We rent handling robots to forges, press shops and steel stockists, by the week or the month, and they come back knocked about. We want a six-axis robot arm with an electro-permanent magnetic gripper; our controller cabinets stay.

1. 500 sets a year, at about 45,000 dollars each without the cabinet.
2. Payload 155 kg, gripper included, its centre up to 200 mm in front of the tool face and 100 mm off that face's axis. Reach 2.85 m to the wrist's centre.
3. The base turns 150° each way, forearm and tool 270° each way, tool cable fitted. First three joints 80°/s, wrist joints 100°/s.
4. The gripper carries steel blanks up to 35 kg, 40 mm or more thick, by a flat face of 150 × 70 mm, at up to 1 g sideways. It holds if the power fails. Blank heights vary by 10 mm.
5. Our cabinet gives 400 V to six servo drives, 24 V, and 400 V pulses of either polarity for the gripper. Mean draw 2.7 kW.
6. Floor: eight M24 bolts on an 800 mm circle, in pairs 15° apart, centred on the diagonals. Tool face: ISO 9409-1-160-11-M12, for our other tools.
7. Folded for the truck with the gripper on: 1.9 m high at most. Total mass 1,600 kg at most.
8. Customers plug it in: no floor cable may fit a wrong socket. With the drives off and 24 V on, one person can free any one joint.
9. After six months in store without power it still knows its joint positions.
10. Indoors, with scale, oil mist and coolant splash.
11. The gripper comes off whole with hand tools.
12. Bidders will be machine builders with the usual machining, gear, press, welding and assembly shops, and suppliers of castings, forgings, mouldings, extrusions, drives, cables and electronics.

The designer's answer:

**What the load does to each joint**

The payload weighs 155 × 9.81 = 1,520 N. The tool face lies 200 mm from the tilt axis, so the load's centre is 400 mm from it. Stretched out level, the payload puts 1,520 × 2.93 m = 4.5 kN m on the shoulder. The links' own weight adds an estimated 7.2 kN m, 11.7 in all. At the elbow it is 1,520 × 1.81 m = 2.8 kN m, plus about 1.8 for the forearm. From the payload, the tilt and forearm roll axes see at most 1,520 × 0.412 m = 630 N m, and the tool roll 150.

**Taking the weight off the shoulder**

11.7 kN m through a 201:1 reducer is 58 N m at the motor, held all day. That means a motor and reducer about 2.5 times larger than any other axis needs, which the price and the 2.7 kW mean draw both speak against. A counterweight on a 0.5 m tail would need 7,500 / (9.81 × 0.5) = 1,530 kg, nearly the whole mass limit.

So three nested compression springs pull on a 242 mm crank on the lower arm. Together they give 52 N/mm. At 85° of lean they are squeezed 609 mm and pull with 31.7 kN on a lever of 236 mm, or 7.5 kN m. That leaves the drive about 4.2 of its 4.8 kN m. With less lean the springs' torque falls faster than the load's, so the worst is near 30°, at nearly 4.8 (estimate). The springs are wound in alternate hands, so that no coil rides into its neighbour.

**Motors, reducers and what is left over**

- Axis 1 holds no weight on a level floor. The stretched arm's inertia, with payload and motor, is about 3,700 kg m² (estimate), so the 11 kN m peak reaches 80°/s in 0.47 s.
- Axes 1 to 3 share one type of 30 N m motor. Through 180:1 and 201:1 it gives 5.4 and 6.0 kN m; the cycloidal reducers limit that to about 4.9.
- Axis 3 needs about 4.6 kN m of 4.8.
- Axes 4 and 5 need 630 N m. Their motors give 27 × 36.2 = 980 and 9 × 118.6 = 1,070 before losses, and both axes are rated at 927.
- Axis 6 needs 150 of 410 N m.

Axes 4 and 5 run on spur gears in oil. Precision reducers would have less play, but gears cut on one line serve the price. The cost is about 4 and 8 arcmin of backlash.

The forearm's hollow shaft runs in two taper roller bearings 443 mm apart; the front one takes about 14 kN (estimate). At the wrist joint the payload's 1.75 kN m adds 4 × 1.75 / (12 × 0.206) = 2.8 kN to the worst of twelve M12 screws.

**Where the wrist motors go**

All three wrist motors could sit behind the elbow and drive through concentric shafts. That keeps mass off the wrist, but fills the middle of the forearm and pushes the cables outside, where a rented robot loses them. I put motor 5 across the wrist and motor 6 in the tilting head. The forearm shaft keeps a 48 mm bore for the harness, 44 inside its plastic liner.

**Twisting the cables without breaking them**

Torsion cable is rated at 360°/m. The straight rise from the base tray to the top of the axis 1 tube is only 0.33 m, and 170° over that is 520°/m. So the harness first lies in one loose, greased turn in the base. With about 2 m free, it twists 85°/m. On axis 4 it runs free for 1.2 m, from behind the gear cover to a web in the wrist's neck: 300 / 1.2 = 250°/m. Slit rubber grips, with a clamp for the signal and brake cables, hold it at both ends of each run. The tool's cable has a heat-set spiral for axis 6.

**A magnet that needs no current to hold**

Each pole has an Alnico block inside a coil, and neodymium blocks against its sides. A pulse reverses the Alnico. One way the two fluxes cancel inside the body; the other way they add in the shoes. Alnico alone would give about half the flux, so a quarter of the pull.

At 1.65 T over two 60 × 60 mm shoes the pull is 1.65² × 7,200 mm² / 2μ₀ = 7.8 kN; I count on 7 for thick steel. A 40 mm blank carries less flux, about 1.2 T at the shoes, for 4.1 kN. At a friction of 0.15 that resists about 560 N sideways, against the 343 N of 35 kg at 1 g.

The magnet hangs on two 16 mm rods and rises up to 15 mm against springs when it lands. With a blank 60 mm thick, its centre 30 mm below the shoes, 1 g sideways bends each rod with (343 × 0.24 + 196 × 0.13) / 2 = 54 N m, or 134 MPa. The tallest blank, 35 kg on a 150 × 70 mm face, is 425 mm high and gives 211 MPa.

**Castings at 500 a year**

The base, links and gear housings are sand-cast ductile iron. Weldments would need many plates, fixtures and stress relief to get the same hollow forms round bearing seats and cable ways. Sand patterns are cheap enough at this volume. Castings have draft and 3 mm of machining stock, and each bearing pair is finished in one holding where it can be. The arm housing's wall is 11 mm and the lower arm's 13. The cabinet, gear, wrist and cable covers are cast in aluminium A356 to save mass. Sheet parts are laser-cut. Gears are hobbed and case-hardened 16MnCr5. Of the pieces we make, only the coil bobbins are moulded.

Motors with brakes and resolvers, reducers, bearings, seals, magnets, plugs and cables are bought.

**Strangers, trucks and storerooms**

Upright, the arm would stand 780 + 1,125 + 200 + 204 = 2,309 mm high, over the cable bracket on the elbow. Leaning the lower arm back 64° and laying the forearm forward brings the top to about 1.68 m.

Three unlike keyed sockets take the floor cables. They sit in a gasketed plate that comes off for service. Six booted buttons on the frame each free one brake from the 24 V supply. A 34 Ah battery keeps the turn counts at about 6 mA.

**Building and servicing it**

The frame goes onto the base with reducer 1, then motors, lower arm, balancer, elbow, forearm and wrist. A press, which isn't drawn yet, holds the balancer's piston until both ends are pinned. The plugged harness is drawn in next and the slit grips close round it. The base stands on an open stand until the cable loop is laid and its tray closes it from below. The gripper is built on the bench.

**Check against the brief**

- Payload: not shown. By estimate axes 2 and 3 hold up to 4.8 and 4.6 of their 4.8 kN m. The links' moments must be worked out from the model, and the links lightened or the springs stiffened, before the test.
- Reach: met to the rounding, 2,847 mm with the lower arm at its 85° limit.
- Turning: met, with 170°, 300° and 360° each way for 150°, 270° and 270°. Beyond about 118° of tilt the fork touches the tool cable's spiral, which must then be dressed to suit the job.
- Speeds: to be tested. Lifting the full load at 80°/s takes up to 4.8 × 1.4 = 6.7 kW from a 4.7 kW motor, so only briefly. It then turns at 2,680 rpm, not the 1,500 of its rating; its maker must confirm the torque there, or the motor must change.
- Blanks: the rods stay straight at 211 MPa if quenched and tempered (yield about 900), which the drawing must state; their fatigue is to be worked out, and the pull, also on tall blanks, to be tested. Holding without power: met, by permanent magnets. Height: met, 15 mm for 10.
- Supply: met with 400 V motors and coils and 24 V brakes; mean draw to be tested.
- Floor bolts and tool face: met, eight M24 on 800 mm and eleven M12 on 160 mm.
- Folded height: met, 1.68 m of 1.9. Mass: budget 1,247 kg, though the pieces may add up to about 1,420; met either way against 1,600, to be weighed.
- Sockets and joint release: met, by three unlike sockets and a button for each brake. Freed, axes 2 to 6 can drop or swing under load, so a warning label must be added.
- Storage: 34 Ah / 6 mA = 236 days for 183; to be tested. Nothing recharges the battery, so it must be renewed before each long store.
- Splash and dirt: to be tested.
- Gripper removal: met, five M12 screws and one plug.
- Price: not costed; quotes must show the 45,000 dollars. The springs, shared motors, spur gears and sand castings serve it.
- Bidders: the trades listed, plus spring makers for the balancer and the gripper.

Weak spots I accept:

- Play in the guide bushes lets the shoes lean about 2 mm either way, and axis 5's backlash adds 1.1 mm, so this is no precision placer.
- The gripper's rods are for blanks, not the arm's full payload: that would bend them with about 400 MPa at 1 g.

Weak spots I don't accept, but which the model still has:

- The gripper has no sensor for a badly seated blank, which could be thrown. Before release each pole needs a flux sensor, wired to the board that reads the joints (the tool's three-pole plug has none free, so plug and cable must change), so that the cabinet keeps the arm from lifting on too weak a grip; its threshold has to be found by tests with scale and oil.
- The polyurethane stops take what the brakes leave, not a run at full speed. Before release those of axes 1 to 3 must yield over a path long enough to stop the arm from full speed with its full payload, even if that ruins them; this will add some mass, and must leave axis 2 the 85° that the reach needs.
- With the lower arm behind −58°, gear case and balancer meet when axis 3 is between −84° and −48°. The buyer must confirm that the controller can bar this, or axis 2 must stop at −58° (1.78 m folded).

design.py (build123d, millimetres) builds the pieces and their assembly, and ends with product, the parts list, where each made piece names the folder of its shop programs. Its other words: bodies: what moves as one, the first standing still; joins: how the copies of a body hold; joints: a tree, each at 0 in the pose drawn; stops: copies that meet at the end of a range; loops: pins that close a linkage; couples: gears, screws, belts and cables; springs: their two ends; cables: drawn only; order: each copy with the way it comes from, and how far; show: about six seconds of the product at work; stands: false if it is held, hung or bolted down; mounted: what a wall, door or bench holds; yearly: how many are made in a year; spec: the ratings, loads, sizes and flows of such a product; drives: what moves each axis; tools: tool points with their payload. Part 1 of 5:

FILE: design.py
"""Each link has its own frame, with the origin on its joint axis; in these the robot faces -x and its left side is -y."""

import math
from bisect import bisect
from functools import cache
from itertools import accumulate
from typing import NamedTuple

from build123d import *


# ---------------------------------------------------------------- axes and pose
SHOULDER_OUT, SHOULDER_HIGH = 320, 780
LOWER_LENGTH, ELBOW_OFFSET, UPPER_LENGTH, FLANGE_OUT = 1125, 200, 1392.5, 200
TURN, LEAN, RAISE, SPIN = 4, 64, 2, -30  # axis 1, lower arm backward, upper arm above level, axis 6
RANGES = {1: (-170, 170), 2: (-65, 85), 3: (-180, 70), 4: (-300, 300), 5: (-130, 130), 6: (-360, 360)}
POSE = {1: TURN, 2: -LEAN, 3: LEAN - RAISE, 4: 0, 5: 90 + RAISE, 6: SPIN}

FLOOR = Location()
FRAME = FLOOR * Rot(0, 0, TURN)
LOWER = FRAME * Pos(-SHOULDER_OUT, 0, SHOULDER_HIGH) * Rot(0, LEAN, 0)
UPPER = LOWER * Pos(0, 0, LOWER_LENGTH) * Rot(0, RAISE - LEAN, 0) * Pos(0, 0, ELBOW_OFFSET)
WRIST = UPPER * Pos(-UPPER_LENGTH, 0, 0)
TILT = WRIST * Rot(0, -RAISE, 0)
TOOL = TILT * Pos(0, 0, -FLANGE_OUT) * Rot(0, 0, SPIN)

STOCK = 3  # machining stock on castings
CAST_CHAMFER = STOCK + 0.5  # facing leaves a broken edge of it
DRAFT = 1.5
LEAD_IN = 0.8
EDGE_BREAK = 0.4  # on the cut edges that a hand meets
TIGHT, SNUG = 0.04, 0.02  # interference of pressed seats; of bearing rings
SHIM = 0.5  # chosen at assembly, to set the play of a pair of bearings
PLAY, WIDE_PLAY = 0.04, 0.12  # taken off small and large spigots that slide into a pilot
# Play in a mesh, by module; half of it comes off each gear. It takes up 0.12 or more of radial error on the fixed centres, where hardening gives 0.05,
# bores and spigots 0.04 and warm gears 0.02. That leaves 4 arcmin of play on axis 4 and 8 on axis 5, whose load holds it on one flank.
MESH_PLAY = {1.5: 0.09, 2.5: 0.12, 3: 0.12}
END_PLAY = 0.4  # of the gear shafts, between the ribs of their roller bearings
PITCH = {3: 0.5, 4: 0.7, 5: 0.8, 6: 1, 8: 1.25, 10: 1.5, 12: 1.75, 16: 2, 20: 2.5}
FINE_PITCH = {10: 1, 16: 1.5}  # oil ports to ISO 9974, and glands
TAP_DRILL = {3: 2.5, 4: 3.3, 5: 4.2, 6: 5, 8: 6.8, 10: 8.5, 12: 10.2, 16: 14, 20: 17.5}
CLEAR = {3: 3.4, 4: 4.5, 5: 5.5, 6: 6.6, 8: 9, 10: 11, 12: 13.5, 16: 17.5, 20: 22}
COUNTERBORE = {6: 11, 8: 14, 10: 17, 12: 20, 16: 26}
HEAD = {3: (5.5, 2.5), 4: (7, 3), 5: (8.5, 4), 6: (10, 5), 8: (13, 6), 10: (16, 8), 12: (18, 10), 16: (24, 14), 20: (30, 17), 24: (36, 19)}


# ---------------------------------------------------------------- sketching
# Across an axis, (u, v) is (y, z) for X, (x, z) for Y and (x, y) for Z. A way such as "-Y" is the side that a face looks to.
def polar(r, angle, centre=(0, 0)):
    return centre[0] + r * math.cos(math.radians(angle)), centre[1] + r * math.sin(math.radians(angle))


def ring(d, count, start=0, centre=(0, 0)):
    return [polar(d / 2, start + 360 * k / count, centre) for k in range(count)]


def grid(across, along, centre=(0, 0)):
    return [(centre[0] + i * across / 2, centre[1] + j * along / 2) for i, j in ((1, 1), (-1, 1), (-1, -1), (1, -1))]


def both_sides(spots):
    return [*spots, *((u, -v) for u, v in reversed(spots))]


def disc(d, centre=(0, 0)):
    return [(*centre, d / 2)]


def oblong(across, along, r, centre=(0, 0)):
    return [(u, v, r) for u, v in grid(across - 2 * r, along - 2 * r, centre)]


def grown(circles, by):
    return [(u, v, r + by) for u, v, r in circles]


def corners(points):
    """The circles that round an anticlockwise polygon of (u, v) or (u, v, radius)."""
    circles = []
    for a, b, c in zip(points[-1:] + points, points, points[1:] + points[:1]):
        come, go = math.atan2(b[1] - a[1], b[0] - a[0]), math.atan2(c[1] - b[1], c[0] - b[0])
        turn = (go - come + math.pi) % math.tau - math.pi
        r = math.copysign(b[2], turn) if len(b) > 2 else 0
        circles.append((*polar(r / math.cos(turn / 2), math.degrees(come + turn / 2) + 90, b), r))
    return circles


def belt_path(circles):
    """Runs like a belt anticlockwise round circles (u, v, r), r < 0 for a hollow bend: (start, end, middle of the next arc) of each straight."""
    pairs = list(zip(circles, circles[1:] + circles[:1]))
    normals = [math.degrees(math.atan2(b[1] - a[1], b[0] - a[0]) - math.acos((a[2] - b[2]) / math.dist(a[:2], b[:2]))) for a, b in pairs]
    return [(polar(a[2], n, a), polar(b[2], n, b), polar(b[2], n + (m - n) % 360 / 2 - 180 * (b[2] < 0), b))
            for (a, b), n, m in zip(pairs, normals, normals[1:] + normals[:1])]


def belt(circles):
    if len(circles) == 1:
        return Wire([Edge.make_circle(circles[0][2], Plane(origin=circles[0][:2]))])
    path, edges = belt_path(circles), []
    for (start, end, middle), (after, _, _) in zip(path, path[1:] + path[:1]):
        edges.append(Edge.make_line(start, end))
        if math.dist(end, after) > 1e-6:
            edges.append(Edge.make_three_point_arc(end, middle, after))
    return Wire(edges)


def across(axis, at):
    return {"X": Plane.YZ.offset(at), "Y": Plane.XZ.offset(-at), "Z": Plane.XY.offset(at)}[axis[-1]]


def point(axis, at, spot=(0, 0)):
    return across(axis, at).from_local_coords(spot[:2])


def sign(way):
    return -1 if way[0] == "-" else 1


def direction(way):
    return point(way, sign(way))


def facing(way, at, spot=(0, 0), turn=0):
    """A place whose z looks that way."""
    return Plane(point(way, at, spot), x_dir=across(way, at).x_dir, z_dir=direction(way)).location * Rot(0, 0, turn)


def prism(axis, start, end, circles):
    return Solid.extrude(Face(across(axis, start) * belt(circles)), point(axis, end - start))


def tiers(axis, *levels):
    """A loft through outlines: (place along the axis, circles) or (place, circles, radius of the edge there)."""
    solid = Solid.make_loft([across(axis, at) * belt(circles) for at, circles, *_ in levels], ruled=True)
    k = "XYZ".index(axis[-1])
    for at, _, *radius in levels:
        if radius and radius[0]:
            solid = solid.fillet(radius[0], [e for e in solid.edges() if all(abs(tuple(e @ t)[k] - at) < 1e-4 for t in (0, 0.5, 1))])
    return solid


def pad(axis, start, end, circles, edge=0, draft=DRAFT):
    """A cast boss: the outline lies at its free end, and it widens toward its root by the draft."""
    return tiers(axis, (start, grown(circles, abs(end - start) * math.tan(math.radians(draft)))), (end, circles, edge))


def parted(axis, parting, low, high, circles, edge=0, draft=DRAFT):
    """A cast body that is widest at the parting, where the outline lies."""
    end = lambda at: (at, grown(circles, -abs(at - parting) * math.tan(math.radians(draft))), edge)
    return tiers(axis, end(low), (parting, circles), end(high))


def spun(axis, profile, centre=(0, 0)):
    """A revolve of an anticlockwise profile of (r, place along the axis) or (r, place, corner radius)."""
    half = Face(Plane.XZ * belt(corners(profile)))
    return facing("+" + axis, 0, centre) * Solid.revolve(half, 360, Axis.Z)


def section(x, y0, y1, z0, z1, n):
    """The outline across X at x, n from 2 (an ellipse) to 6 (nearly square); both halves lean in from z = 0 by the draft."""
    y, half, edges = (y0 + y1) / 2, (y1 - y0) / 2, []
    for high in (z1, z0):
        lean = math.tan(math.radians(DRAFT)) * abs(high)
        turns = [k * math.pi / 400 for k in range(401)]
        rise = [abs(math.sin(t)) ** (2 / n) if 0 < k < 400 else 0 for k, t in enumerate(turns)]
        fine = [Vector(x, y + (half - lean * r) * math.copysign(abs(math.cos(t)) ** (2 / n), math.cos(t)), high * r) for t, r in zip(turns, rise)]
        run = [0, *accumulate((b - a).length for a, b in zip(fine, fine[1:]))]
        spots = [(bisect(run, s := run[-1] * k / 12) - 1, s) for k in range(1, 12)]
        points = [fine[0], *(fine[i] + (fine[i + 1] - fine[i]) * ((s - run[i]) / (run[i + 1] - run[i])) for i, s in spots), fine[-1]]
        ways = [Vector(0, -lean, way * high).normalized() * (run[-1] / 12) for way in (1, -1)]
        edges.append(Edge.make_spline(points, ways, parameters=list(range(13)), scale=False))
    return Wire(edges)


def flowing(rows, wall=0, count=16):
    """A smooth body along X, parted at y = 0, through rows (x, y0, y1, z0, z1, n) taken at even steps."""
    steps = [b[0] - a[0] for a, b in zip(rows, rows[1:])]
    rates = [[(v - u) / h for u, v in zip(a, b)] for a, b, h in zip(rows, rows[1:], steps)]
    slopes = [rates[0], *([2 * p * q / (p + q) if p * q > 0 else 0 for p, q in zip(a, b)] for a, b in zip(rates, rates[1:])), rates[-1]]
    wires = []
    for i in range(count):
        x = rows[0][0] + sum(steps) * i / (count - 1)
        k = min(bisect([r[0] for r in rows], x), len(steps)) - 1
        t, h = (x - rows[k][0]) / steps[k], steps[k]
        _, y0, y1, z0, z1, n = ((1 + 2 * t) * (1 - t) ** 2 * a + t * (1 - t) ** 2 * h * p + t * t * (3 - 2 * t) * b + t * t * (t - 1) * h * q
                                for a, b, p, q in zip(rows[k], rows[k + 1], slopes[k], slopes[k + 1]))
        wires.append(Plane.XZ * section(x, z0 + wall, z1 - wall, wall - y1, -y0 - wall, n))
    return Solid.make_loft(wires)


def blend(builder, radius):
    """Rounds the corner where the last feature meets the casting."""
    fillet(builder.edges(Select.NEW), radius)


# ---------------------------------------------------------------- machined features
class Seat(NamedTuple):
    """A milled face, pocket or bore: all within the outline is cut away from top down to floor."""
    name: str
    way: str
    floor: float
    top: float
    outline: list
    mouth: float = None  # the wall has its lead-in chamfer here
    spigot: float = 0  # diameter that is left standing in the middle
    broken: bool = False  # the outer edge of the face that it leaves

    def solids(self):
        room = prism(self.way, self.floor, self.top, self.outline)
        u, v, r = self.outline[0]
        if self.spigot:
            room -= prism(self.way, self.floor, self.top, disc(self.spigot, (u, v)))
        if self.mouth is not None and len(self.outline) > 1:
            room += tiers(self.way, *((self.mouth + sign(self.way) * (out - LEAD_IN), grown(self.outline, out)) for out in (-1, LEAD_IN + 0.5)))
        elif self.mouth is not None:
            room += facing(self.way, self.mouth, (u, v)) * Pos(0, 0, -LEAD_IN - 1) * Solid.make_cone(r - 1, r + LEAD_IN + 0.5, LEAD_IN + 1.5)
        return [room]


class Holes(NamedTuple):
    """Holes from the face at `at`. kind: drill, tap, fine tap, ream, flat (a counterbore), back (one cut from behind) or mouth (the far end of a through hole);
    above: how far a rough face may stand over `at`."""
    name: str
    way: str
    at: float
    spots: list
    d: float
    depth: float
    kind: str = "drill"
    above: float = 0
    broken: float = 0  # chamfer at the mouth

    @property
    def pitch(self):
        return (FINE_PITCH if self.kind == "fine tap" else PITCH)[self.d]

    def drilled(self):
        """Diameter and depth of the drilled hole."""
        if "tap" not in self.kind:
            return self.d, self.depth
        return TAP_DRILL[self.d] if self.kind == "tap" else self.d - self.pitch, self.depth + 2 * self.pitch

    def solids(self):
        core, deep = self.drilled()
        below = [(0, -deep), (core / 2, -deep), (core / 2, -self.depth)] if "tap" in self.kind else [(0, -self.depth)]
        mouth = [(self.d / 2, -self.broken), (self.d / 2 + self.broken + self.above, self.above)] if self.broken else [(self.d / 2, self.above)]
        hole = spun("Z", [*below, (self.d / 2, -self.depth), *mouth, (0, self.above)])
        return [facing(self.way, self.at, spot) * hole for spot in self.spots]


class Groove(NamedTuple):
    """A groove for a retaining ring in a bore, from floor up."""
    name: str
    way: str
    floor: float
    width: float
    d: float

    def solids(self):
        return [prism(self.way, self.floor, self.floor + sign(self.way) * self.width, disc(self.d))]


def spot_faced(port, d=24, sunk=1.5):
    """A threaded port, after the flat seat on which its plug seals."""
    return [Holes("Spot face", port.way, port.at + sign(port.way) * sunk, port.spots, d, sunk, "flat", 2), port]


def zero_mark(way, at, spot):
    """Each axis has two, one on each link; they stand in line at the axis's zero, where the resolver's count is set"""
    return Holes("Zero mark", way, at, [spot], 4, 3, above=2)


def machine(cuts):
    if cuts:
        add([solid for cut in cuts for solid in cut.solids()], mode=Mode.SUBTRACT)
    for seat in (cut for cut in cuts if isinstance(cut, Seat) and cut.broken):
        plane = across(seat.way, seat.floor)
        level, wall = faces().filter_by(plane).filter_by(lambda face: plane.contains(face.center(), 1e-3)), plane * belt(seat.outline)
        chamfer(level.sort_by(SortBy.AREA)[-1].outer_wire().edges().filter_by(lambda edge: wall.distance_to(edge @ 0.5) > 1e-3), EDGE_BREAK)


def threads(*tapped):
    return [{"male": False, "d": h.d, "pitch": h.pitch, "from": point(h.way, h.at, s), "to": point(h.way, h.at - sign(h.way) * h.depth, s)} for h in tapped for s in h.spots]


class Turned(NamedTuple):
    """A turned shape along z from start: steps of (diameter, up to z), or (diameter, up to z, diameter there) for a taper."""
    start: float
    outside: list
    inside: list = ()
    chamfer: float = 0.5
    sharp: float = None  # the diameter that takes teeth keeps its edges

    def under(self, teeth):
        return self._replace(outside=[(teeth.root - 0.4 if d == teeth.tip else d, z) for d, z in self.outside], sharp=teeth.root - 0.4)

    def line(self, inner=False):
        """(r, z) along the outside or the bore, with the sharp edges chamfered."""
        z, points = self.start, []
        for d, to, *taper in self.inside if inner else self.outside:
            points += [p for p in ((d / 2, z), ((taper[0] if taper else d) / 2, to)) if p not in points]
            z = to
        air, out = -1 if inner else 1, []
        ends = [(points[0][0] - 9 * air, points[0][1]), *points, (points[-1][0] - 9 * air, points[-1][1])]
        for a, b, c in zip(ends, points, ends[2:]):
            come, go = (Vector(b) - Vector(a)), (Vector(c) - Vector(b))
            if b[0] and 2 * b[0] != self.sharp and air * come.normalized().cross(go.normalized()).Z > 0.9:
                size = min(self.chamfer, 0.45 * come.length, 0.45 * go.length)
                out += [tuple(Vector(b) - come.normalized() * size)[:2], tuple(Vector(b) + go.normalized() * size)[:2]]
            else:
                out.append(b)
        return out

    def face(self):
        bore = self.line(inner=True) if self.inside else [(0, self.start), (0, self.outside[-1][1])]
        return Face(Wire.make_polygon([(r, 0, z) for r, z in self.line() + bore[::-1]]))


class Neck(NamedTuple):
    """A groove round a turned shape, from low to high."""
    d: float
    low: float
    high: float

    def solids(self):
        return [prism("Z", self.low, self.high, disc(2 * self.d)) - prism("Z", self.low, self.high, disc(self.d))]


class Teeth(NamedTuple):
    """Involute spur teeth between two heights; one tooth stands on +x."""
    module: float
    count: int
    low: float
    high: float
    pressure: float = 20

    @property
    def tip(self):
        return self.module * (self.count + 2)

    @property
    def root(self):
        return self.module * (self.count - 2.5)

    @property
    def thinning(self):
        return MESH_PLAY[self.module] / 2

    def rim(self):
        m, pressure = self.module, math.radians(self.pressure)
        pitch = m * self.count / 2
        base, root, top = pitch * math.cos(pressure), self.root / 2, self.tip / 2
        involute = lambda a: math.tan(a) - a
        half = lambda r: math.degrees((math.pi * m / 2 - self.thinning) / 2 / pitch + involute(pressure) - involute(math.acos(min(base / r, 1))))
        foot = max(base, root)
        radii = [foot + (top - foot) * t for t in (0, 0.08, 0.25, 0.5, 0.75, 1)]
        edges = []
        for k in range(self.count):
            a, b = 360 * k / self.count, 360 * (k + 1) / self.count
            edges += [Edge.make_spline([polar(r, a - half(r)) for r in radii]), Edge.make_line(polar(top, a - half(top)), polar(top, a + half(top))),
                      Edge.make_spline([polar(r, a + half(r)) for r in radii[::-1]])]
            floor = [polar(r, t) for r, t in ((foot, a + half(foot)), (root, a + half(foot)), (root, b - half(foot)), (foot, b - half(foot)))]
            edges += [Edge.make_line(p, q) for p, q in zip(floor, floor[1:]) if math.dist(p, q) > 1e-6]
        return Solid.extrude(Pos(0, 0, self.low) * Face(Wire(edges), [belt(disc(self.root - 1))]), (0, 0, self.high - self.low))


def centres(a, b):
    return a.module * (a.count + b.count) / 2


def meshed(wheel, turn, at, pinion, pinion_at):
    """The angle at which a pinion's teeth fall into those of a wheel that stands at turn."""
    line = math.degrees(math.atan2(pinion_at[1] - at[1], pinion_at[0] - at[0]))
    return line + 180 + (180 - (turn - line) * wheel.count) / pinion.count


def turned(shape, cuts=(), teeth=None):
    with BuildPart() as p:
        revolve((shape.under(teeth) if teeth else shape).face(), Axis.Z)
        machine(cuts)
        if teeth:
            add(teeth.rim())
    return p.part


def plate(outline, thickness, holes=()):
    """A flat piece on z = 0; each hole is an outline too."""
    with BuildPart() as p:
        with BuildSketch():
            add(Face(belt(outline), [belt(hole) for hole in holes]))
        extrude(amount=thickness)
    return p.part


def sleeve(bore, outside, width):
    with BuildPart() as p:
        with BuildSketch():
            Circle(outside / 2)
            Circle(bore / 2, mode=Mode.SUBTRACT)
        extrude(amount=width)
    return p.part


# ---------------------------------------------------------------- servo motors: bought units; the flange is on z = 0, the shaft points to -z
class Motor(NamedTuple):
    side: float
    length: float
    flange: float
    pilot: float
    circle: float
    screw: int
    stator: float
    rotor: float
    stack: float
    shaft: float
    bearing: tuple  # outside, width
    seal: tuple  # outside and width of the shaft seal, DIN 3760
    nose: float  # how far the shaft stands out
    socket: tuple  # bore and depth for the pinion's shank
    pin: tuple  # diameter and length of the cross pin that carries the torque
    power_plug: int  # thread of the keyed socket for power, brake and thermistor
    elbows: bool = False  # its plugs turn their leads toward the flange

    def bolts(self, centre=(0, 0)):
        return ring(self.circle, 4, 45, centre)

    @property
    def shank(self):
        return self.socket[0] - 0.01

    @property
    def pin_out(self):
        """How far the cross pin lies in front of the flange."""
        return self.nose - 1.5 * self.pin[0]

    def pin_hole(self, through, z):
        return Holes("Pin hole", "+X", through / 2, [(0, z)], self.pin[0], through + 2, above=1)

    @property
    def wall(self):
        """Where the rear end shield begins."""
        return self.flange + self.stack + 0.2 * self.side

    @property
    def box(self):
        """Where the room for brake and resolver begins."""
        return self.wall + self.bearing[1] + 3

    def inlets(self):
        """Thread and place (y, z) of the power socket and of the resolver's."""
        return [(d, (y * self.side, self.length - 0.2 * self.side)) for d, y in ((self.power_plug, -0.12), (RESOLVER_PLUG, 0.12))]

    def inlet(self, k):
        return facing("+X", self.side / 2 + SOCKET_FOOT, self.inlets()[k][1])


LARGE = Motor(150, 290, 22, 110, 165, 10, 132, 82, 130, 35, (72, 17), (47, 7), 30, (22, 36), (8, 32), 23)
MEDIUM = Motor(130, 280, 20, 95, 145, 8, 114, 72, 140, 30, (62, 16), (42, 7), 20, (18, 30), (6, 28), 23)
SMALL = Motor(96, 210, 16, 60, 106, 6, 84, 52, 85, 20, (42, 12), (30, 7), 16, (12, 22), (4, 18), 17, True)
MOTOR_COVER, MOTOR_SPIGOT = 6, 4
RESOLVER_PLUG, SOCKET_FOOT, SOCKET_STUB, PLUG_LONG, ELBOW_OUT, ELBOW_TAIL = 12, 3, 7, 22, 15, 20


def make_motor_case(m):
    notch, end = 0.9 * m.screw + 1, m.length - MOTOR_COVER
    with BuildPart() as p:
        add(prism("Z", 0, end, oblong(m.side, m.side, 0.11 * m.side)))
        Cylinder((m.pilot - PLAY) / 2, MOTOR_SPIGOT, align=(Align.CENTER, Align.CENTER, Align.MAX))
        with BuildSketch(Plane.XY.offset(m.flange)):  # corner flutes for the screws
            with PolarLocations(m.circle / 2 + 15, 4, 45):
                RectangleRounded(2 * notch + 30, 2.6 * notch, notch - 1)
        extrude(amount=m.length, mode=Mode.SUBTRACT)
        with BuildSketch(Plane.XY.offset(m.flange + 10)):  # cooling grooves
            with PolarLocations(m.side / 2, 4):
                with Locations([(0, side * (0.11 + 0.035 * k) * m.side) for side in (-1, 1) for k in range(4)]):
                    Rectangle(4, 0.018 * m.side)
        extrude(amount=m.stack + 10, mode=Mode.SUBTRACT)
        for z in (m.flange, m.wall, m.length - 0.33 * m.side):  # joints of the shields
            add(prism("Z", z, z + 1.5, disc(2 * m.side)) - prism("Z", z, z + 1.5, oblong(m.side - 2, m.side - 2, 0.11 * m.side)), mode=Mode.SUBTRACT)
        add([prism("X", -m.side / 2 - 1.5, 2 - m.side / 2, disc(0.05 * m.side, (y * m.side, z)))  # screw heads
             for y in (-0.26, 0.26) for z in (m.wall + 0.08 * m.side, m.length - 0.24 * m.side)])
        machine([Holes("Grub screws", "-X", -m.side / 2, [(y * m.side, m.wall - 0.04 * m.side) for y in (-0.26, 0.26)], 0.035 * m.side, 2, "flat")])
        for d, spot in m.inlets():
            with BuildSketch(Plane.YZ.offset(m.side / 2 - 2)):
                with Locations(spot):
                    RegularPolygon(d / 2 + 3, 6, rotation=30)
            extrude(amount=SOCKET_FOOT + 2)
            add(prism("X", m.side / 2, m.side / 2 + SOCKET_FOOT + SOCKET_STUB, disc(d, spot)))
        outside, width = m.bearing
        rooms = [(m.shaft + 1, -MOTOR_SPIGOT, m.box), (m.seal[0], -MOTOR_SPIGOT, m.seal[1] - MOTOR_SPIGOT),
                 (outside, m.flange - width, m.wall + width), (m.stator, m.flange, m.wall), (m.stator - 8, m.box, end)]
        for d, low, high in rooms:
            add(prism("Z", low, high, disc(d)), mode=Mode.SUBTRACT)
        machine([Holes("Flange holes", "+Z", m.flange, m.bolts(), CLEAR[m.screw], m.flange)])
    return p.part


def make_motor_plug(d, elbow):  # keyed; its nut screws onto the motor's socket
    with BuildPart() as p:
        revolve(Turned(0, [(d + 4, 10), (d + 1, PLUG_LONG)], [(d, SOCKET_STUB + 1), (0, PLUG_LONG)]).face(), Axis.Z)
        if elbow:
            add(prism("Y", -ELBOW_TAIL, 0, disc(11, (0, ELBOW_OUT))))
    return p.part


def make_motor_cover(m):
    half, short = m.side / 2, (m.circle / 2 - 0.9 * m.screw - 1) * math.sqrt(2) - m.side / 2
    eight = [(half, short), (short, half), (-short, half), (-half, short), (-half, -short), (-short, -half), (short, -half), (half, -short)]
    with BuildPart() as p:
        add(prism("Z", m.length - MOTOR_COVER, m.length - 2, corners([(*c, 8) for c in eight])))
        chamfer(p.edges().group_by(Axis.Z)[-1], 1)
        with Locations([(0.9 * x, 0.9 * y, m.length - 1) for x, y in eight]):  # screw heads
            Cylinder(0.025 * m.side, 2)
    return p.part


def make_stator(m):  # laminated stack with its end windings
    low, head = m.flange + 0.1 * m.side, 0.08 * m.side
    return turned(Turned(low - head, [(m.stator - 10, low), (m.stator, low + m.stack), (m.stator - 10, low + m.stack + head)], [(m.rotor + 1.6, low + m.stack + head)], 1))


def make_rotor(m):  # shaft with magnets, brake hub and resolver rotor
    low, (bore, deep) = m.flange + 0.1 * m.side, m.socket
    steps = [(m.shaft, m.flange), (m.shaft + 6, low), (m.rotor, low + m.stack), (m.shaft + 6, m.wall), (m.shaft, m.length - MOTOR_COVER - 8)]
    return turned(Turned(-m.nose, steps, [(bore, deep - m.nose), (0, steps[-1][1])]), [m.pin_hole(m.shaft, -m.pin_out)])


def make_motor_bearing(m):
    return sleeve(m.shaft, *m.bearing)


def make_motor_seal(m):  # sits flush in the spigot, with its lip toward the oil bath, and keeps the oil from windings and brake
    return Pos(0, 0, -MOTOR_SPIGOT) * sleeve(m.shaft, *m.seal)


def make_brake(m):  # spring-applied: magnet body, friction disc, pressure plate
    d, h = m.stator - 8, 0.22 * m.side
    return turned(Turned(m.box, [(d, m.box + 0.6 * h), (d - 14, m.box + 0.8 * h), (d - 4, m.box + h)], [(m.shaft + 0.4, m.box + h)]))


def make_resolver(m):
    low = m.box + 0.22 * m.side
    return turned(Turned(low, [(m.shaft + 40, low + 4), (m.shaft + 24, low + 0.14 * m.side)], [(m.shaft + 0.6, low + 0.14 * m.side)]))


# ---------------------------------------------------------------- cycloidal reducers: bought units; the case seats on z = 0, the carrier looks to +z
class Reducer(NamedTuple):
    body: float
    back: float
    flange: float
    thick: float
    sunk: float  # depth of the counterbores in the flange
    out: float  # the carrier's face
    hub: float
    case_bolts: tuple  # circle, count, thread
    hub_bolts: tuple
    pinion: float
    ratio: float
    hollow: float = 0
    offset: tuple = (0, 0)  # of the input gear

    def case_ring(self, centre=(0, 0)):
        return ring(*self.case_bolts[:2], 180 / self.case_bolts[1], centre)

    def hub_ring(self, centre=(0, 0)):
        return ring(*self.hub_bolts[:2], 0, centre)

    @property
    def spigot(self):
        return self.hub - (WIDE_PLAY if self.hub > 100 else PLAY)

    def tapped(self):
        return Holes("Carrier threads", "+Z", self.out, self.hub_ring(), self.hub_bolts[2], 2 * self.hub_bolts[2], "tap")

    @property
    def pin(self):
        return 10 if self.hub > 100 else 6

    def pin_spot(self, centre=(0, 0), side=-1):
        """The pin that clocks the carrier, as it lies on the link; side 1: on the carrier."""
        return polar((self.hub_bolts[0] + self.hub) / 4, side * 180 / self.hub_bolts[1], centre)

    def clocking_hole(self):
        """A hollow carrier has its case behind it and takes no press, so its pin is seated in the link."""
        return (pin_hole if self.hollow else pin_seat)("+Z", self.out, self.pin_spot(side=1), self.pin)

    def races(self):
        """Heights of the two main bearings and of the lip seal, and their width."""
        width = round(0.05 * self.hub)
        return (12 if self.hollow else 4 - self.back), self.out - 10 - 1.6 * width, self.out - 8 - 0.5 * width, width


MOTOR_1 = (150, -95)
REDUCER_1 = Reducer(420, 39, 490, 23, 13, 131, 370, (456, 24, 12), (290, 18, 16), 40, 180, 110, (MOTOR_1[0], -MOTOR_1[1]))
REDUCER_2 = Reducer(340, 75, 392, 45, 13, 70, 290, (366, 24, 12), (210, 18, 16), 40, 201)
REDUCER_3 = Reducer(276, 62, 324, 32, 11, 55, 236, (300, 24, 10), (170, 16, 16), 40, 201)
REDUCER_6 = Reducer(120, 47, 156, 18, 0, 40, 100, (140, 16, 6), (70, 8, 10), 22, 81)


def make_reducer_case(r):
    first, second, seal, width = r.races()
    end = r.out - 8
    bore = [(r.hollow, 10), (r.hub + 1, end)] if r.hollow else [(r.hub + 1, end)]
    with BuildPart() as p:
        revolve(Turned(-r.back, [(r.body - WIDE_PLAY, 0), (r.flange, r.thick), (r.body, end)], bore, 1).face(), Axis.Z)
        for z, wide in ((first, width), (second, width), (seal, width / 2)):
            add(prism("Z", z, z + wide, disc(r.hub + width)), mode=Mode.SUBTRACT)
        size = r.case_bolts[2]
        machine([Holes("Flange holes", "+Z", r.thick, r.case_ring(), CLEAR[size], r.thick)])
        if r.sunk:
            machine([Holes("Counterbores", "+Z", r.thick, r.case_ring(), COUNTERBORE[size], r.sunk)])
        if r.hollow:
            machine([Holes("Input", "-Z", -r.back, [r.offset], r.pinion + 2, r.back + 6)])
    return p.part


def make_reducer_carrier(r):
    first, second, _, width = r.races()
    start = 11 if r.hollow else -r.back
    bore = [(r.hollow, r.out)] if r.hollow else [(r.pinion + 2, -r.back / 4), (0, r.out)]
    with BuildPart() as p:
        revolve(Turned(start, [(r.spigot, r.out)], bore, 0.8).face(), Axis.Z)
        for z in (first, second):
            add(prism("Z", z, z + width, disc(r.hub + 2)) - prism("Z", z, z + width, disc(r.hub - width)), mode=Mode.SUBTRACT)
        machine([r.tapped(), r.clocking_hole()])
    return p.part


def make_main_bearing(r):
    width = r.races()[3]
    return sleeve(r.hub - width, r.hub + width, width)


def make_reducer_seal(r):
    width = r.races()[3]
    return sleeve(r.spigot, r.hub + width, width / 2)


def make_input_gear(r, m, long):
    """In the motor's frame: the shank is pinned in the motor shaft."""
    return turned(Turned(-m.nose - long, [(r.pinion, -m.nose), (m.shank, m.socket[1] - m.nose - 2)]), [m.pin_hole(m.shank, -m.pin_out)])


def make_spring_pin(d, length):  # as it sits in its hole
    return turned(Turned(-length / 2, [(d + TIGHT, length / 2)], [(0.4 * d, length / 2)], 0.1 * d))


# ---------------------------------------------------------------- standard parts
@cache
def make_cap_screw(d, length):
    head, key = HEAD[d]
    with BuildPart() as p:
        revolve(Turned(-length, [(d, 0), (head, d)], chamfer=0.08 * d).face(), Axis.Z)
        with BuildSketch(Plane.XY.offset(d)):
            RegularPolygon(key / 2, 6, major_radius=False)
        extrude(amount=-0.55 * d, mode=Mode.SUBTRACT)
    return p.part


SET_SCREW, DOG = (10, 25), (7, 5)  # thread and length; diameter and length of its point


def make_set_screw():  # its point stands on z = 0
    d, length = SET_SCREW
    with BuildPart() as p:
        revolve(Turned(0, [DOG, (d, length)]).face(), Axis.Z)
        with BuildSketch(Plane.XY.offset(length)):
            RegularPolygon(d / 4, 6, major_radius=False)
        extrude(amount=-0.6 * d, mode=Mode.SUBTRACT)
    return p.part


def keeper_groove(d, z):
    """Takes a set screw's point, so that a pressed pin can't walk out."""
    return Neck(d - DOG[0], z - DOG[0] / 2 - 0.5, z + DOG[0] / 2 + 0.5)


NUT_HIGH = 14.8


def make_nut(d=16, flats=24, high=NUT_HIGH):
    face, over, bevel = flats - 0.2, 7 * flats / 6, 0.06 * flats
    with BuildPart() as p:
        with BuildSketch():
            RegularPolygon(flats / 2, 6, major_radius=False)
        extrude(amount=high)
        revolve(Turned(0, [(face, bevel, over), (over, high - bevel), (over, high, face)], [(d, high)], 0.3).face(), Axis.Z, mode=Mode.INTERSECT)
    return p.part


LUG_THICK = 1.5


def make_earth_lug(d):
    return plate([(0, 0, d / 2 + 2), (-8, 4, 2)], LUG_THICK, [disc(d + 0.2)])


def make_dowel(d, length):
    return turned(Turned(0, [(d, length)], chamfer=0.1 * d))


DIAMOND_PINS = {10: (30, 15.5), 6: (20, 10.5)}  # length, and that of the round shank


def pin_seat(way, at, spot, d):
    """Takes a diamond pin's shank."""
    return Holes("Clocking pin seat", way, at, [spot], d, DIAMOND_PINS[d][1], "ream")


def pin_hole(way, at, spot, d, depth=None):
    """Takes its free end."""
    length, shank = DIAMOND_PINS[d]
    return Holes("Clocking pin hole", way, at, [spot], d, depth or length - shank + 1, "ream")


def make_diamond_pin(d):
    """Its shank is pressed in. Its free end bears on two lands only, which lie across the line to the round pin or pilot; that line is x."""
    length, round_end = DIAMOND_PINS[d]
    with BuildPart() as p:
        add(make_dowel(d + SNUG, length))
        with BuildSketch(Plane.XY.offset(round_end)):
            Circle(d)
            Polygon((0.38 * d, 0), (0, 0.75 * d), (-0.38 * d, 0), (0, -0.75 * d), align=None, mode=Mode.SUBTRACT)
        extrude(amount=length, mode=Mode.SUBTRACT)
        with BuildSketch(Plane.XY.offset(round_end)):
            Circle(d)
            Circle(d / 2, mode=Mode.SUBTRACT)
        extrude(amount=length, mode=Mode.SUBTRACT)
    return p.part


class Bearing(NamedTuple):
    bore: float
    outside: float
    width: float

    @property
    def journal(self):
        return self.bore + (SNUG if self.bore > 18 else SNUG / 2)  # m5

    @property
    def seat(self):
        return self.outside - SNUG

    def split(self):
        return self.bore + 0.42 * (self.outside - self.bore)

    def blind_seat(self, way, mouth, at):
        """The seat in a wall; a relief keeps the inner ring clear."""
        floor = mouth - sign(way) * self.width
        return [Seat("Bearing seat", way, floor, mouth + sign(way), disc(self.seat, at), mouth), Holes("Inner ring relief", way, floor, [at], round(self.split() + 3), 1, "flat")]


def make_inner_ring(b):
    return sleeve(b.bore, b.split(), b.width)


def make_outer_ring(b):
    return sleeve(b.split() + 0.1, b.outside, b.width)


PLUG_THREAD, PLUG_IN, PLUG_COLLAR = 16, 9, 5  # M16 x 1.5; the collar holds a sealing ring against the spot face


def make_plug(long):
    with BuildPart() as p:
        revolve(Turned(-PLUG_IN, [(PLUG_THREAD, 0), (22, PLUG_COLLAR), (28, PLUG_COLLAR + long)], chamfer=1).face(), Axis.Z)
        with BuildSketch(Plane.XY.offset(PLUG_COLLAR + long)):
            RegularPolygon(4, 6, major_radius=False)
        extrude(amount=-5, mode=Mode.SUBTRACT)
    return p.part


# The controller's limits and the brakes stop the arm; the buffers take what is left, and the stops bear the drives' peak torque.
BUFFER_D, BUFFER_HIGH, BUFFER_WEB, BUFFER_SCREW, BUFFER_SPIGOT = 54, 24, 12, 12, (28, 8)


def buffer_holes(way, face, spots):
    d, deep = BUFFER_SPIGOT
    return [Holes("Buffer pilots", way, face, spots, d, deep + 0.5, "flat"), Holes("Buffer threads", way, face - sign(way) * (deep + 0.5), spots, BUFFER_SCREW, 23, "tap")]


def make_buffer():  # a footed steel post, whose spigot takes the blow, in 13 of polyurethane; drawn as one
    d, deep = BUFFER_SPIGOT
    return turned(Turned(-deep, [(d - WIDE_PLAY, 0), (BUFFER_D, BUFFER_HIGH)], [(CLEAR[BUFFER_SCREW], BUFFER_WEB), (COUNTERBORE[BUFFER_SCREW], BUFFER_HIGH)]))


# The harness: diameter of each cable, and its place in the bundle. Slit rubber grommets and a clamp grip each cable on both sides of axes 1 to 4; the grommets also seal the cabinet and the connector box.
# The cables are torsion cable for robots, with PUR jackets, rated for 360 degrees a metre each way. Between the grips of axes 1 and 4 they lie untied, in cable grease.
LEADS = {("power", 1): (11, (-17, -2)), ("power", 2): (11, (-6, -18)), ("power", 3): (11, (6.2, 6.2)), ("power", 4): (10, (6.2, -6.2)), ("power", 5): (8, (-5, 5)), ("power", 6): (8, (-5, -5)),
         ("resolver", 3): (7, (16, 0)), ("resolver", 4): (7, (0, -15)), ("resolver", 5): (6, (0, 14)), ("resolver", 6): (6, (-14, 0)),
         "tool": (7, (-12, 12)), "signal": (9, (18, -2)), "brakes": (10, (2, 19)), "earth": (4, (16, 14))}
BASE_LEADS = [*(("power", n) for n in range(1, 7)), "tool", "signal", "brakes", "earth"]
ARM_LEADS, WRIST_LEADS = ([*((kind, n) for kind in ("power", "resolver") for n in range(first, 7)), "tool"] for first in (3, 5))


def make_cable_grip(shape, leads, run):
    """The cables run along its z, or against it if run is -1."""
    with BuildPart() as p:
        revolve(shape.face(), Axis.Z)
        add([prism("Z", -50, 50, disc(d, (u, run * v))) for d, (u, v) in map(LEADS.get, leads)], mode=Mode.SUBTRACT)
    return p.part


def make_port_grommet(hole, leads, run=1):  # pressed into a cored hole
    return make_cable_grip(Turned(-16, [(hole + 0.4, 0), (hole + 8, 3)], chamfer=1), leads, run)


# ---------------------------------------------------------------- base
BASE_R, BASE_TOP, NECK_R, BASE_WALL = 350, 265, 245, 13
BASE_DECK, BASE_UNDER = 165, 132  # top and underside of the floor that carries the reducer
AXIS_1_SEAT = 291
AXIS_1_CARRIER = AXIS_1_SEAT - REDUCER_1.out
FOOT_HIGH, FOOT_ANGLES, FOUNDATION_CIRCLE = 42, (45, 135, 225, 315), 800
FOUNDATION = [polar(FOUNDATION_CIRCLE / 2, a + side) for a in FOOT_ANGLES for side in (-7.5, 7.5)]
FOOT = [(300, -96, 26), (362, -96, 26), (460, -14, 22), (460, 14, 22), (362, 96, 26), (300, 96, 26)]
GUIDE_HOLES, LEVELLING_HOLES = ([polar(r, a) for a in FOOT_ANGLES] for r in (428, 456))
RIB_TOP, RIB_ANGLES = 195, [side * (37.5 + 15 * k) for side in (1, -1) for k in range(9)]
DRAIN_BAY = oblong(200, 150, 25, (-357, 0))
BLOCK, BLOCK_TOP = oblong(200, 420, 22, (282, 0)), 190
STOP_RADIUS, STOP_BOSS_TOP = 277, 236
BASE_PORT, BASE_PORT_FACE, HARNESS_PORT_D = (0, 95), 387, 70
CABLE_TUBE_D = 100
BOX_SCREWS = both_sides([(356, 180), (356, 60)])
FOUNDATION_WASHER = (26, 44, 8)
FOUNDATION_BOLT = (24, FOOT_HIGH + FOUNDATION_WASHER[2])
# The oil of axis 1 runs down beside the cable tube, and through a hose under the floor to the coupling in the bay
BASE_DRAIN = Holes("Oil drain", "-X", -255.5, [(-40, 181)], PLUG_THREAD, 19, "fine tap", 1)
HOSE_ENDS, HOSE_THREAD, HOSE_DROP, HOSE_SEAT = [(-72, 0), (-232, -40)], 10, 26, BASE_UNDER + 1.5
BASE_EARTH = Holes("Earth thread", "-Z", BASE_UNDER + 1.5, [(190, 50)], 6, 14, "tap")
BASE_VENT = Holes("Core vent", "+Z", 156, [(0, -280)], 10, 22, "fine tap")
# A tray closes the base from below and carries the harness's loop. Its ears lie in pockets under the feet, with their screws clear of the floor
TRAY_R, TRAY_THICK, TRAY_TOP, TRAY_DRAIN = BASE_R - BASE_WALL - 4, 2, 10, 20
TRAY_CIRCLE, TRAY_EAR, TRAY_EAR_ROOT, TRAY_PLAY = 704, 12, 3, 0.3
TRAY_SCREWS = [polar(TRAY_CIRCLE / 2, a) for a in FOOT_ANGLES]
BASE_CUTS = [
    Seat("Foot face", "-Z", 0, -5, oblong(790, 790, 60), broken=True),
    *[Seat("Tray pocket", "-Z", TRAY_TOP, -1, [(*polar(r, a), TRAY_EAR + TRAY_PLAY) for r in (TRAY_R - TRAY_EAR, TRAY_CIRCLE / 2)], 0) for a in FOOT_ANGLES],
    Holes("Tray threads", "-Z", TRAY_TOP, TRAY_SCREWS, 6, 12, "tap"),
    Holes("Reducer screw holes", "-Z", BASE_UNDER, REDUCER_1.hub_ring(), CLEAR[16], 36),
    Holes("Reducer screw seats", "-Z", BASE_UNDER, REDUCER_1.hub_ring(), COUNTERBORE[16], 2, "flat"),
    *spot_faced(Holes("Hose threads", "-Z", HOSE_SEAT, HOSE_ENDS, HOSE_THREAD, 13, "fine tap"), 19),
    Holes("Oil ways", "-Z", BASE_UNDER, HOSE_ENDS, HOSE_THREAD - FINE_PITCH[HOSE_THREAD], BASE_DRAIN.spots[0][1] - BASE_UNDER),
    Holes("Foundation holes", "-Z", 0, FOUNDATION, 28, FOOT_HIGH + 6, "flat", broken=EDGE_BREAK),
    Holes("Guide holes", "-Z", 0, GUIDE_HOLES, 16, FOOT_HIGH + 4, broken=EDGE_BREAK),
    Holes("Levelling threads", "-Z", 0, LEVELLING_HOLES, 16, FOOT_HIGH + 8, "tap", broken=EDGE_BREAK),
    Holes("Guide and levelling holes", "+Z", FOOT_HIGH + 2, GUIDE_HOLES + LEVELLING_HOLES, 16, 1, "mouth", broken=EDGE_BREAK),
    Seat("Neck face", "+Z", BASE_TOP, BASE_TOP + 5, disc(520), broken=True),
    Seat("Reducer pilot", "+Z", AXIS_1_CARRIER, BASE_DECK + 1, disc(REDUCER_1.hub), BASE_DECK),
    Seat("Cable tube seat", "+Z", BASE_UNDER - 2, BASE_DECK, disc(CABLE_TUBE_D), AXIS_1_CARRIER),
    Seat("Oil channel", "+Z", AXIS_1_CARRIER - 3, AXIS_1_CARRIER + 1, oblong(40, 22, 10.5, (HOSE_ENDS[0][0] + 9, 0))),
    Seat("Lid seat", "+Z", BLOCK_TOP, BLOCK_TOP + 5, oblong(76, 560, 30, (368, 0)), BLOCK_TOP + STOCK, broken=True),
    Seat("Buffer seat", "+Z", STOP_BOSS_TOP, STOP_BOSS_TOP + 5, disc(BUFFER_D + 3, (STOP_RADIUS, 0))),
    Holes("Washer seats", "+Z", FOOT_HIGH + 2, FOUNDATION, 50, 2, "flat", 2),
    Holes("Lid threads", "+Z", BLOCK_TOP, BOX_SCREWS, 6, 12, "tap"),
    *buffer_holes("+Z", STOP_BOSS_TOP, [(STOP_RADIUS, 0)]),
    pin_seat("+Z", AXIS_1_CARRIER, REDUCER_1.pin_spot(), REDUCER_1.pin),
    Holes("Threads for extra stops", "+Z", RIB_TOP, [polar(271, a) for a in RIB_ANGLES], 12, 20, "tap", broken=EDGE_BREAK),
    Seat("Drain seat", "+Z", 165, 205, oblong(30, 46, 11, (BASE_DRAIN.at - 15, BASE_DRAIN.spots[0][0]))),
    BASE_DRAIN,
    *spot_faced(BASE_EARTH),
    Holes("Spot face", "+Z", BASE_VENT.at + 9, BASE_VENT.spots, 22, 9, "flat", 8),
    BASE_VENT,
    Holes("Clamp thread", "-Y", -211, [(310, 145)], 6, 12, "tap", 1),
    zero_mark("+Y", NECK_R, (0, BASE_TOP - 8)),
]


@cache
def base_outer():
    with BuildPart() as foot:
        add(pad("Z", -STOCK, 118, FOOT, draft=2))
        add(prism("Y", -150, 150, corners([(368, 119), (396, FOOT_HIGH + 2), (500, FOOT_HIGH + 2), (500, 119)])), mode=Mode.SUBTRACT)
        add(pad("Z", 135, FOOT_HIGH + 2, oblong(200, 196, 12, (453, 0)), 8, 3), mode=Mode.SUBTRACT)
    rib = tiers("Z", (105, oblong(100, 40, 7, (288, 0))), (RIB_TOP, oblong(52, 29, 6, (264, 0)), 3))
    with BuildPart() as p:
        add(spun("Z", [(0, -STOCK), (BASE_R, -STOCK), (BASE_R - 4, 114, 16), (320, 136, 20), (NECK_R + 3, 184, 16), (NECK_R, BASE_TOP + STOCK),
                       (218, BASE_TOP + STOCK), (215, BASE_DECK, 3), (0, BASE_DECK)]))
        add([Rot(0, 0, a) * foot.part for a in FOOT_ANGLES])
        add([Rot(0, 0, a) * rib for a in RIB_ANGLES])
        blend(p, 6)
        add(pad("Z", -STOCK, BLOCK_TOP + STOCK, BLOCK) - prism("Z", -5, BASE_TOP, disc(470)))
        add(pad("Z", BLOCK_TOP, STOP_BOSS_TOP + STOCK, [(NECK_R, 0, 22), (STOP_RADIUS, 0, 22)]))
        add(prism("X", BASE_PORT_FACE - 10, BASE_PORT_FACE, disc(HARNESS_PORT_D + 14, BASE_PORT)))  # a flat seat for the grommet, formed by the core
        add(pad("Z", BASE_TOP, 62, DRAIN_BAY, 14, 1.2), mode=Mode.SUBTRACT)
        add(pad("Z", 55, 199, oblong(24, 32, 3, (BASE_DRAIN.at + 11, BASE_DRAIN.spots[0][0])), 4))
    return p.part


@cache
def base_room():
    inner = BASE_R - BASE_WALL
    with BuildPart() as p:
        add(spun("Z", [(0, -10), (inner, -10), (inner - 4, 104, 12), (272, 148, 10), (240, 156, 6), (222, BASE_UNDER, 8), (CABLE_TUBE_D / 2 - STOCK, BASE_UNDER),
                       (CABLE_TUBE_D / 2 - STOCK, BASE_DECK + 5), (0, BASE_DECK + 5)]))
        add(pad("Z", BASE_TOP, 62 - BASE_WALL, grown(DRAIN_BAY, BASE_WALL), 20, 1.2), mode=Mode.SUBTRACT)
        add(pad("Z", 170, BASE_UNDER, disc(30, HOSE_ENDS[1]), draft=3), mode=Mode.SUBTRACT)
        add([prism("X", 250, BASE_PORT_FACE - 16, oblong(330, 142, 20, BASE_PORT)), prism("X", 350, 400, disc(HARNESS_PORT_D, BASE_PORT))])
    return p.part


def make_base():
    with BuildPart() as p:
        add(base_outer())
        add(base_room(), mode=Mode.SUBTRACT)
        machine(BASE_CUTS)
    return p.part


CABLE_TUBE = Turned(BASE_UNDER + 2, [(CABLE_TUBE_D + 2 * TIGHT, AXIS_1_CARRIER + 2), (CABLE_TUBE_D + 2 * TIGHT, AXIS_1_CARRIER + 5, CABLE_TUBE_D - 0.1), (CABLE_TUBE_D - 0.1, 362)], [(90, 362)], 1)


def make_cable_tube():
    return turned(CABLE_TUBE)


def tray_ear(angle):
    """An ear between the two hollow bends at its root."""
    root = TRAY_R + TRAY_EAR_ROOT + 0.1
    aside = math.degrees(math.asin((TRAY_EAR + TRAY_EAR_ROOT) / root))
    before, after = ((*polar(root, angle + side * aside), -TRAY_EAR_ROOT) for side in (-1, 1))
    return [before, (*polar(TRAY_CIRCLE / 2, angle), TRAY_EAR), after]


TRAY = [circle for a in FOOT_ANGLES for circle in (*disc(2 * TRAY_R), *tray_ear(a))]
TRAY_HOLES = [disc(TRAY_DRAIN), *(disc(CLEAR[6], spot) for spot in TRAY_SCREWS)]


def make_cable_tray():
    return plate(TRAY, TRAY_THICK, TRAY_HOLES)

def make_drain_hose():  # with a swivel elbow at each end
    start, end = (Vector(*spot, -HOSE_DROP) for spot in HOSE_ENDS)
    run = Plane(start, z_dir=end - start)
    with BuildPart() as p:
        add([prism("Z", low, high, disc(d, spot)) for spot in HOSE_ENDS for d, low, high in ((HOSE_THREAD, 0, 10), (17, -HOSE_DROP - 8, 0))])
        add(Solid.make_cylinder(5, (end - start).length, run))
        add([Solid.make_cylinder(2.5, (end - start).length, run), *(prism("Z", -HOSE_DROP - 4, 10, disc(6, spot)) for spot in HOSE_ENDS)], mode=Mode.SUBTRACT)
    return p.part


# The connector box is sealed: a wall bent round in plan is welded all round to its lid, floor and front, and the harness leaves through a grommet.
# The sockets sit in a gasketed plate at the back, which is its service cover.
BOX_SHEET, BOX_BEND, BOX_LOW, BOX_NEAR, BOX_REAR = 2, 3, 35, 393, 615
BOX_MIDDLE = (BOX_LOW + BLOCK_TOP) / 2
BOX_LINE = both_sides([(BOX_NEAR, -198), (BOX_NEAR, -223), (428, -296), (480, -306), (BOX_REAR, -215)])  # outside of the wall
BOX_RIM = [(427, -298), (480, -308), (BOX_REAR + 2, -216)]
BOX_LID, BOX_FLOOR = (corners([(u, v, 5) for u, v in both_sides([*front, *BOX_RIM])]) for front in ([(340, -208), (383, -208)], [(BOX_NEAR - 2, -223)]))
BOX_FRONT, BOX_FRONT_THICK = oblong(432, BLOCK_TOP - BOX_LOW, 0, (0, BOX_MIDDLE)), 3
BOX_EARTH, STUD_FLANGE = (-110, BOX_MIDDLE), 1
HATCH, SOCKET_PLATE, SOCKET_PLATE_THICK = oblong(322, 78, 8), oblong(388, 140, 8), 6
HATCH_GASKET, HATCH_GASKET_THICK, HATCH_GASKET_SUNK = grown(HATCH, 12), 4, 2.6  # foam, squeezed by a third
HATCH_SCREWS = both_sides([(y, 60) for y in (-172, -86, 0, 86, 172)]) + ring(364, 2)
CLINCH_HOLE, CLINCH_THREAD = 6.4, Holes("Thread", "+Z", BOX_SHEET - 0.6, [(0, 0)], 5, 9, "tap")
# Three unlike keyed sockets, so that no floor cable fits another's: y, cut-out and screws
SOCKETS = {"power": (-83, oblong(112, 36, 3), (130, 35)), "signal": (42, disc(30), (32, 32)), "customer": (122, disc(46), (52, 52))}
SOCKET_SEAT, SOCKET_BACK = BOX_REAR + HATCH_GASKET_SUNK, 35
SOCKET_SCREWS = [spot for y, _, pitch in SOCKETS.values() for spot in grid(*pitch, (y, 0))]
SOCKET_OPENINGS = [[(y + u, v, r) for u, v, r in opening] for y, opening, _ in SOCKETS.values()]
HATCH_HOLES = [[(u, BOX_MIDDLE + v, r) for u, v, r in hole] for hole in (*(disc(CLINCH_HOLE, spot) for spot in HATCH_SCREWS), HATCH)]


def make_box_wall():
    bends = corners([BOX_LINE[0], *((u, v, BOX_BEND + BOX_SHEET) for u, v in BOX_LINE[1:-1]), BOX_LINE[-1]])[1:-1]
    u, v = BOX_LINE[0]
    outline = [(u, v, 0), *bends, (u, -v, 0), (u + BOX_SHEET, -v, 0), *((x, y, -BOX_BEND) for x, y, _ in bends[::-1]), (u + BOX_SHEET, v, 0)]
    with BuildPart() as p:
        add(prism("Z", BOX_LOW, BLOCK_TOP, outline))
        add([prism("X", BOX_REAR - 5, BOX_REAR + 1, hole) for hole in HATCH_HOLES], mode=Mode.SUBTRACT)
    return p.part


LID_PORT = oblong(84, 84, 8, (525, 50))  # for a further socket
BOX_LID_HOLES = [LID_PORT, *(disc(CLEAR[6], spot) for spot in BOX_SCREWS)]
BOX_FRONT_HOLES = [disc(HARNESS_PORT_D, BASE_PORT)]


def make_box_lid():
    return plate(BOX_LID, BOX_SHEET, BOX_LID_HOLES)


def make_box_floor():
    return plate(BOX_FLOOR, BOX_SHEET)


def make_box_front():
    return plate(BOX_FRONT, BOX_FRONT_THICK, BOX_FRONT_HOLES)


SOCKET_PLATE_CUTS = [
    Seat("Gasket seat", "-Z", HATCH_GASKET_SUNK, -1, grown(HATCH_GASKET, 0.5)),
    Holes("Socket screw holes", "-Z", 0, SOCKET_SCREWS, CLEAR[4], SOCKET_PLATE_THICK + 1),
    Holes("Plate screw holes", "-Z", 0, HATCH_SCREWS, CLEAR[5], SOCKET_PLATE_THICK + 1),
]


def make_socket_plate():
    with BuildPart() as p:
        add(plate(SOCKET_PLATE, SOCKET_PLATE_THICK, SOCKET_OPENINGS))
        machine(SOCKET_PLATE_CUTS)
    return p.part


def make_hatch_gasket():
    return plate(HATCH_GASKET, HATCH_GASKET_THICK, [HATCH])


def make_clinch_nut():  # its thread is blind; its knurled shank is pressed into the wall from inside
    return turned(Turned(-11.5, [(7.5, -2), (9, 0), (CLINCH_HOLE + 0.1, CLINCH_THREAD.at)], chamfer=0.2), [CLINCH_THREAD])


def make_earth_stud():
    return turned(Turned(0, [(10, STUD_FLANGE), (6, STUD_FLANGE + 12)], chamfer=0.3))


def socket_threads(name):
    return Holes("Threads", "+Z", 0, grid(*SOCKETS[name][2]), 4, 8, "tap")


def make_socket(name):  # for a floor cable; its flange, with blind threads and its own gasket, lies behind the plate
    _, opening, (wide, high) = SOCKETS[name]
    with BuildPart() as p:
        add(prism("Z", -11, 0, oblong(wide + 12, high + 12, 6)))
        add([prism("Z", -SOCKET_BACK, -11, grown(opening, -2)), prism("Z", 0, 22, grown(opening, -0.5))])
        add(prism("Z", 6, 22, grown(opening, -2.5)), mode=Mode.SUBTRACT)
        with Locations((0, opening[0][1] + opening[0][2] - 4, 14)):  # key
            Box(4, 4, 16)
        machine([socket_threads(name)])
    return p.part


# ---------------------------------------------------------------- frame
AXIS_2 = (-SHOULDER_OUT, SHOULDER_HIGH)
AXIS_2_SEAT, MOTOR_2_SEAT, MOTOR_1_SEAT = 40, -62, 372
COLUMN = [(*AXIS_2, 186), (-215, 385, 33), (8, 385, 28)]
COLUMN_FACE, COLUMN_WEB, FRAME_WALL = -100, -55, 14
COLUMN_RIM = [(*AXIS_2, 206), (-258, 424, 42)]
CABINET = [(-315, 472, 21), (-120, 403, 21), (42, 390, 21), (-125, 659, 21), (-287, 637, 21), (-315, 555, 21)]
CABINET_FACE = -219
HOOD = [(-228, 440, 30), (-170, 385, 30), (30, 385, 30), (-95, 575, 30), (-215, 520, 30)]
HOOD_ROOM = [(x, max(z, 394), r - FRAME_WALL) for x, z, r in HOOD]  # its floor is the roof of the oil room
CABINET_SCREWS = [(-326, 464), (-124, 390), (53, 382), (-28, 532), (-116, 670), (-297, 647)]
STOP_2_RADIUS, STOP_2_LUG, STOP_2_FACE = 228, 18, 95  # the lower arm's lug stands 18 degrees ahead of its centre line
BUFFERS_2 = [polar(STOP_2_RADIUS, 90 + STOP_2_LUG + end + over, AXIS_2) for end, over in zip(RANGES[2], (-13.3, 13.3))]
BALANCER_Y, CRADLE_GAP, CRADLE_THICK = 185, 370, 40
CRADLE_FOOT, CRADLE_SCREW = (334, 345), 20
CRADLE_BOLTS = grid(110, 52, CRADLE_FOOT)
CRADLE_PINS = [(CRADLE_FOOT[0] + side * 62, CRADLE_FOOT[1]) for side in (-1, 1)]
CRADLE_FACES = (BALANCER_Y - CRADLE_GAP / 2, BALANCER_Y + CRADLE_GAP / 2)
BEAM_HOLES = [(318, 80), (318, 290), (235, 160)]
LIFTING_EYE, HARNESS_PORT, HOOD_FACE, CABLE_WINDOW = (-345, 1000), (-150, 445), 82, oblong(70, 60, 24, (-95, 590))
WINDOW_LEADS = {("power", 1): (11, (-78, 590)), ("resolver", 1): (7, (-113, 590)), ("power", 2): (11, (-95, 578)), ("resolver", 2): (7, (-97, 604))}
GASKET_THICK, GASKET_SUNK = 1.5, 1.2  # covers seat on metal and squeeze their gaskets by a fifth
CABINET_GASKET = grown(CABINET, -11.4), grown(CABINET, -FRAME_WALL - 1)
# The drive's peak torque puts 40 kN on the stop pin: 440 MPa in the pin, 170 round the mouth of its boss. A harder blow bends the pin first.
STOP_PIN_D, STOP_PIN_SEAT, STOP_PIN_IN, STOP_PIN_BOSS = 44, 340, 88, 45
STOP_PIN_KEEPER = Holes("Set screw thread", "+Y", STOP_PIN_BOSS, [(-STOP_RADIUS, STOP_PIN_SEAT + 68)], SET_SCREW[0], STOP_PIN_BOSS - STOP_PIN_D / 2 + 8, "tap", 3)
SEAL_100 = (CABLE_TUBE_D - 0.1, 120, 12)
DECK_UNDER = AXIS_1_SEAT + REDUCER_1.back + 6
FILLER_BOSS = (34, 3)  # across, high
AXIS_1_FILLER = Holes("Oil filler", "-Y", 1.5 - NECK_R - FILLER_BOSS[1], [(0, 310)], PLUG_THREAD, 41 + FILLER_BOSS[1], "fine tap", 2)
AXIS_2_DRAIN = Holes("Oil drain", "-X", -323, [(-165, 628)], PLUG_THREAD, 12, "fine tap", 1)
AXIS_2_ROOM, COLUMN_BOSS_FACE, COLUMN_BOSSES = -38, -72, [(-420, 868), (-298, 900)]
AXIS_2_FILLER = Holes("Axis 2 oil filler", "-Y", COLUMN_BOSS_FACE + 1, COLUMN_BOSSES[1:], 10, 38, "fine tap", 1)
FRAME_CUTS = [
    Seat("Reducer 1 face", "-Z", AXIS_1_SEAT, AXIS_1_SEAT - 5, disc(500), broken=True),
    Seat("Reducer 1 pilot", "-Z", DECK_UNDER - 4, AXIS_1_SEAT - 2, disc(REDUCER_1.body), AXIS_1_SEAT),
    Seat("Seal seat", "-Z", DECK_UNDER + 14, DECK_UNDER - 2, disc(SEAL_100[1]), DECK_UNDER),
    Holes("Reducer 1 threads", "-Z", AXIS_1_SEAT, REDUCER_1.case_ring(), 12, 24, "tap"),
    Seat("Motor 1 seat", "+Z", MOTOR_1_SEAT, MOTOR_1_SEAT + 18, oblong(156, 156, 20, MOTOR_1)),
    Seat("Motor 1 pilot", "+Z", MOTOR_1_SEAT - 8, MOTOR_1_SEAT + 1, disc(LARGE.pilot, MOTOR_1), MOTOR_1_SEAT),
    Holes("Motor 1 threads", "+Z", MOTOR_1_SEAT, LARGE.bolts(MOTOR_1), 10, 22, "tap"),
    Seat("Reducer 2 face", "+Y", AXIS_2_SEAT, AXIS_2_SEAT + 6, disc(REDUCER_2.flange + 4, AXIS_2)),
    Seat("Reducer 2 pilot", "+Y", AXIS_2_SEAT - 25, AXIS_2_SEAT + 2, disc(REDUCER_2.body, AXIS_2), AXIS_2_SEAT),
    *[Seat("Buffer seat", "+Y", STOP_2_FACE, STOP_2_FACE + 5, disc(BUFFER_D + 10, spot)) for spot in BUFFERS_2],
    Seat("Right cradle seat", "+Y", CRADLE_FACES[1], CRADLE_FACES[1] + 5, oblong(180, 124, 26, CRADLE_FOOT), broken=True),
    Holes("Reducer 2 threads", "+Y", AXIS_2_SEAT, REDUCER_2.case_ring(AXIS_2), 12, 27, "tap"),
    *buffer_holes("+Y", STOP_2_FACE, BUFFERS_2),
    Seat("Cover face", "-Y", CABINET_FACE, CABINET_FACE - 12, grown(CABINET, 8)),
    Seat("Gasket seat", "-Y", CABINET_FACE + GASKET_SUNK, CABINET_FACE - 1, grown(CABINET_GASKET[0], 0.2)),
    Seat("Motor 2 seat", "-Y", MOTOR_2_SEAT, MOTOR_2_SEAT - 5, oblong(158, 158, 20, AXIS_2), broken=True),
    Seat("Motor 2 pilot", "-Y", MOTOR_2_SEAT + 8, MOTOR_2_SEAT - 1, disc(LARGE.pilot, AXIS_2), MOTOR_2_SEAT),
    Seat("Left cradle seat", "-Y", CRADLE_FACES[0], CRADLE_FACES[0] - 14, oblong(174, 124, 14, CRADLE_FOOT)),
    Holes("Cover threads", "-Y", CABINET_FACE, CABINET_SCREWS, 6, 14, "tap"),
    Holes("Motor 2 threads", "-Y", MOTOR_2_SEAT, LARGE.bolts(AXIS_2), 10, 16, "tap"),
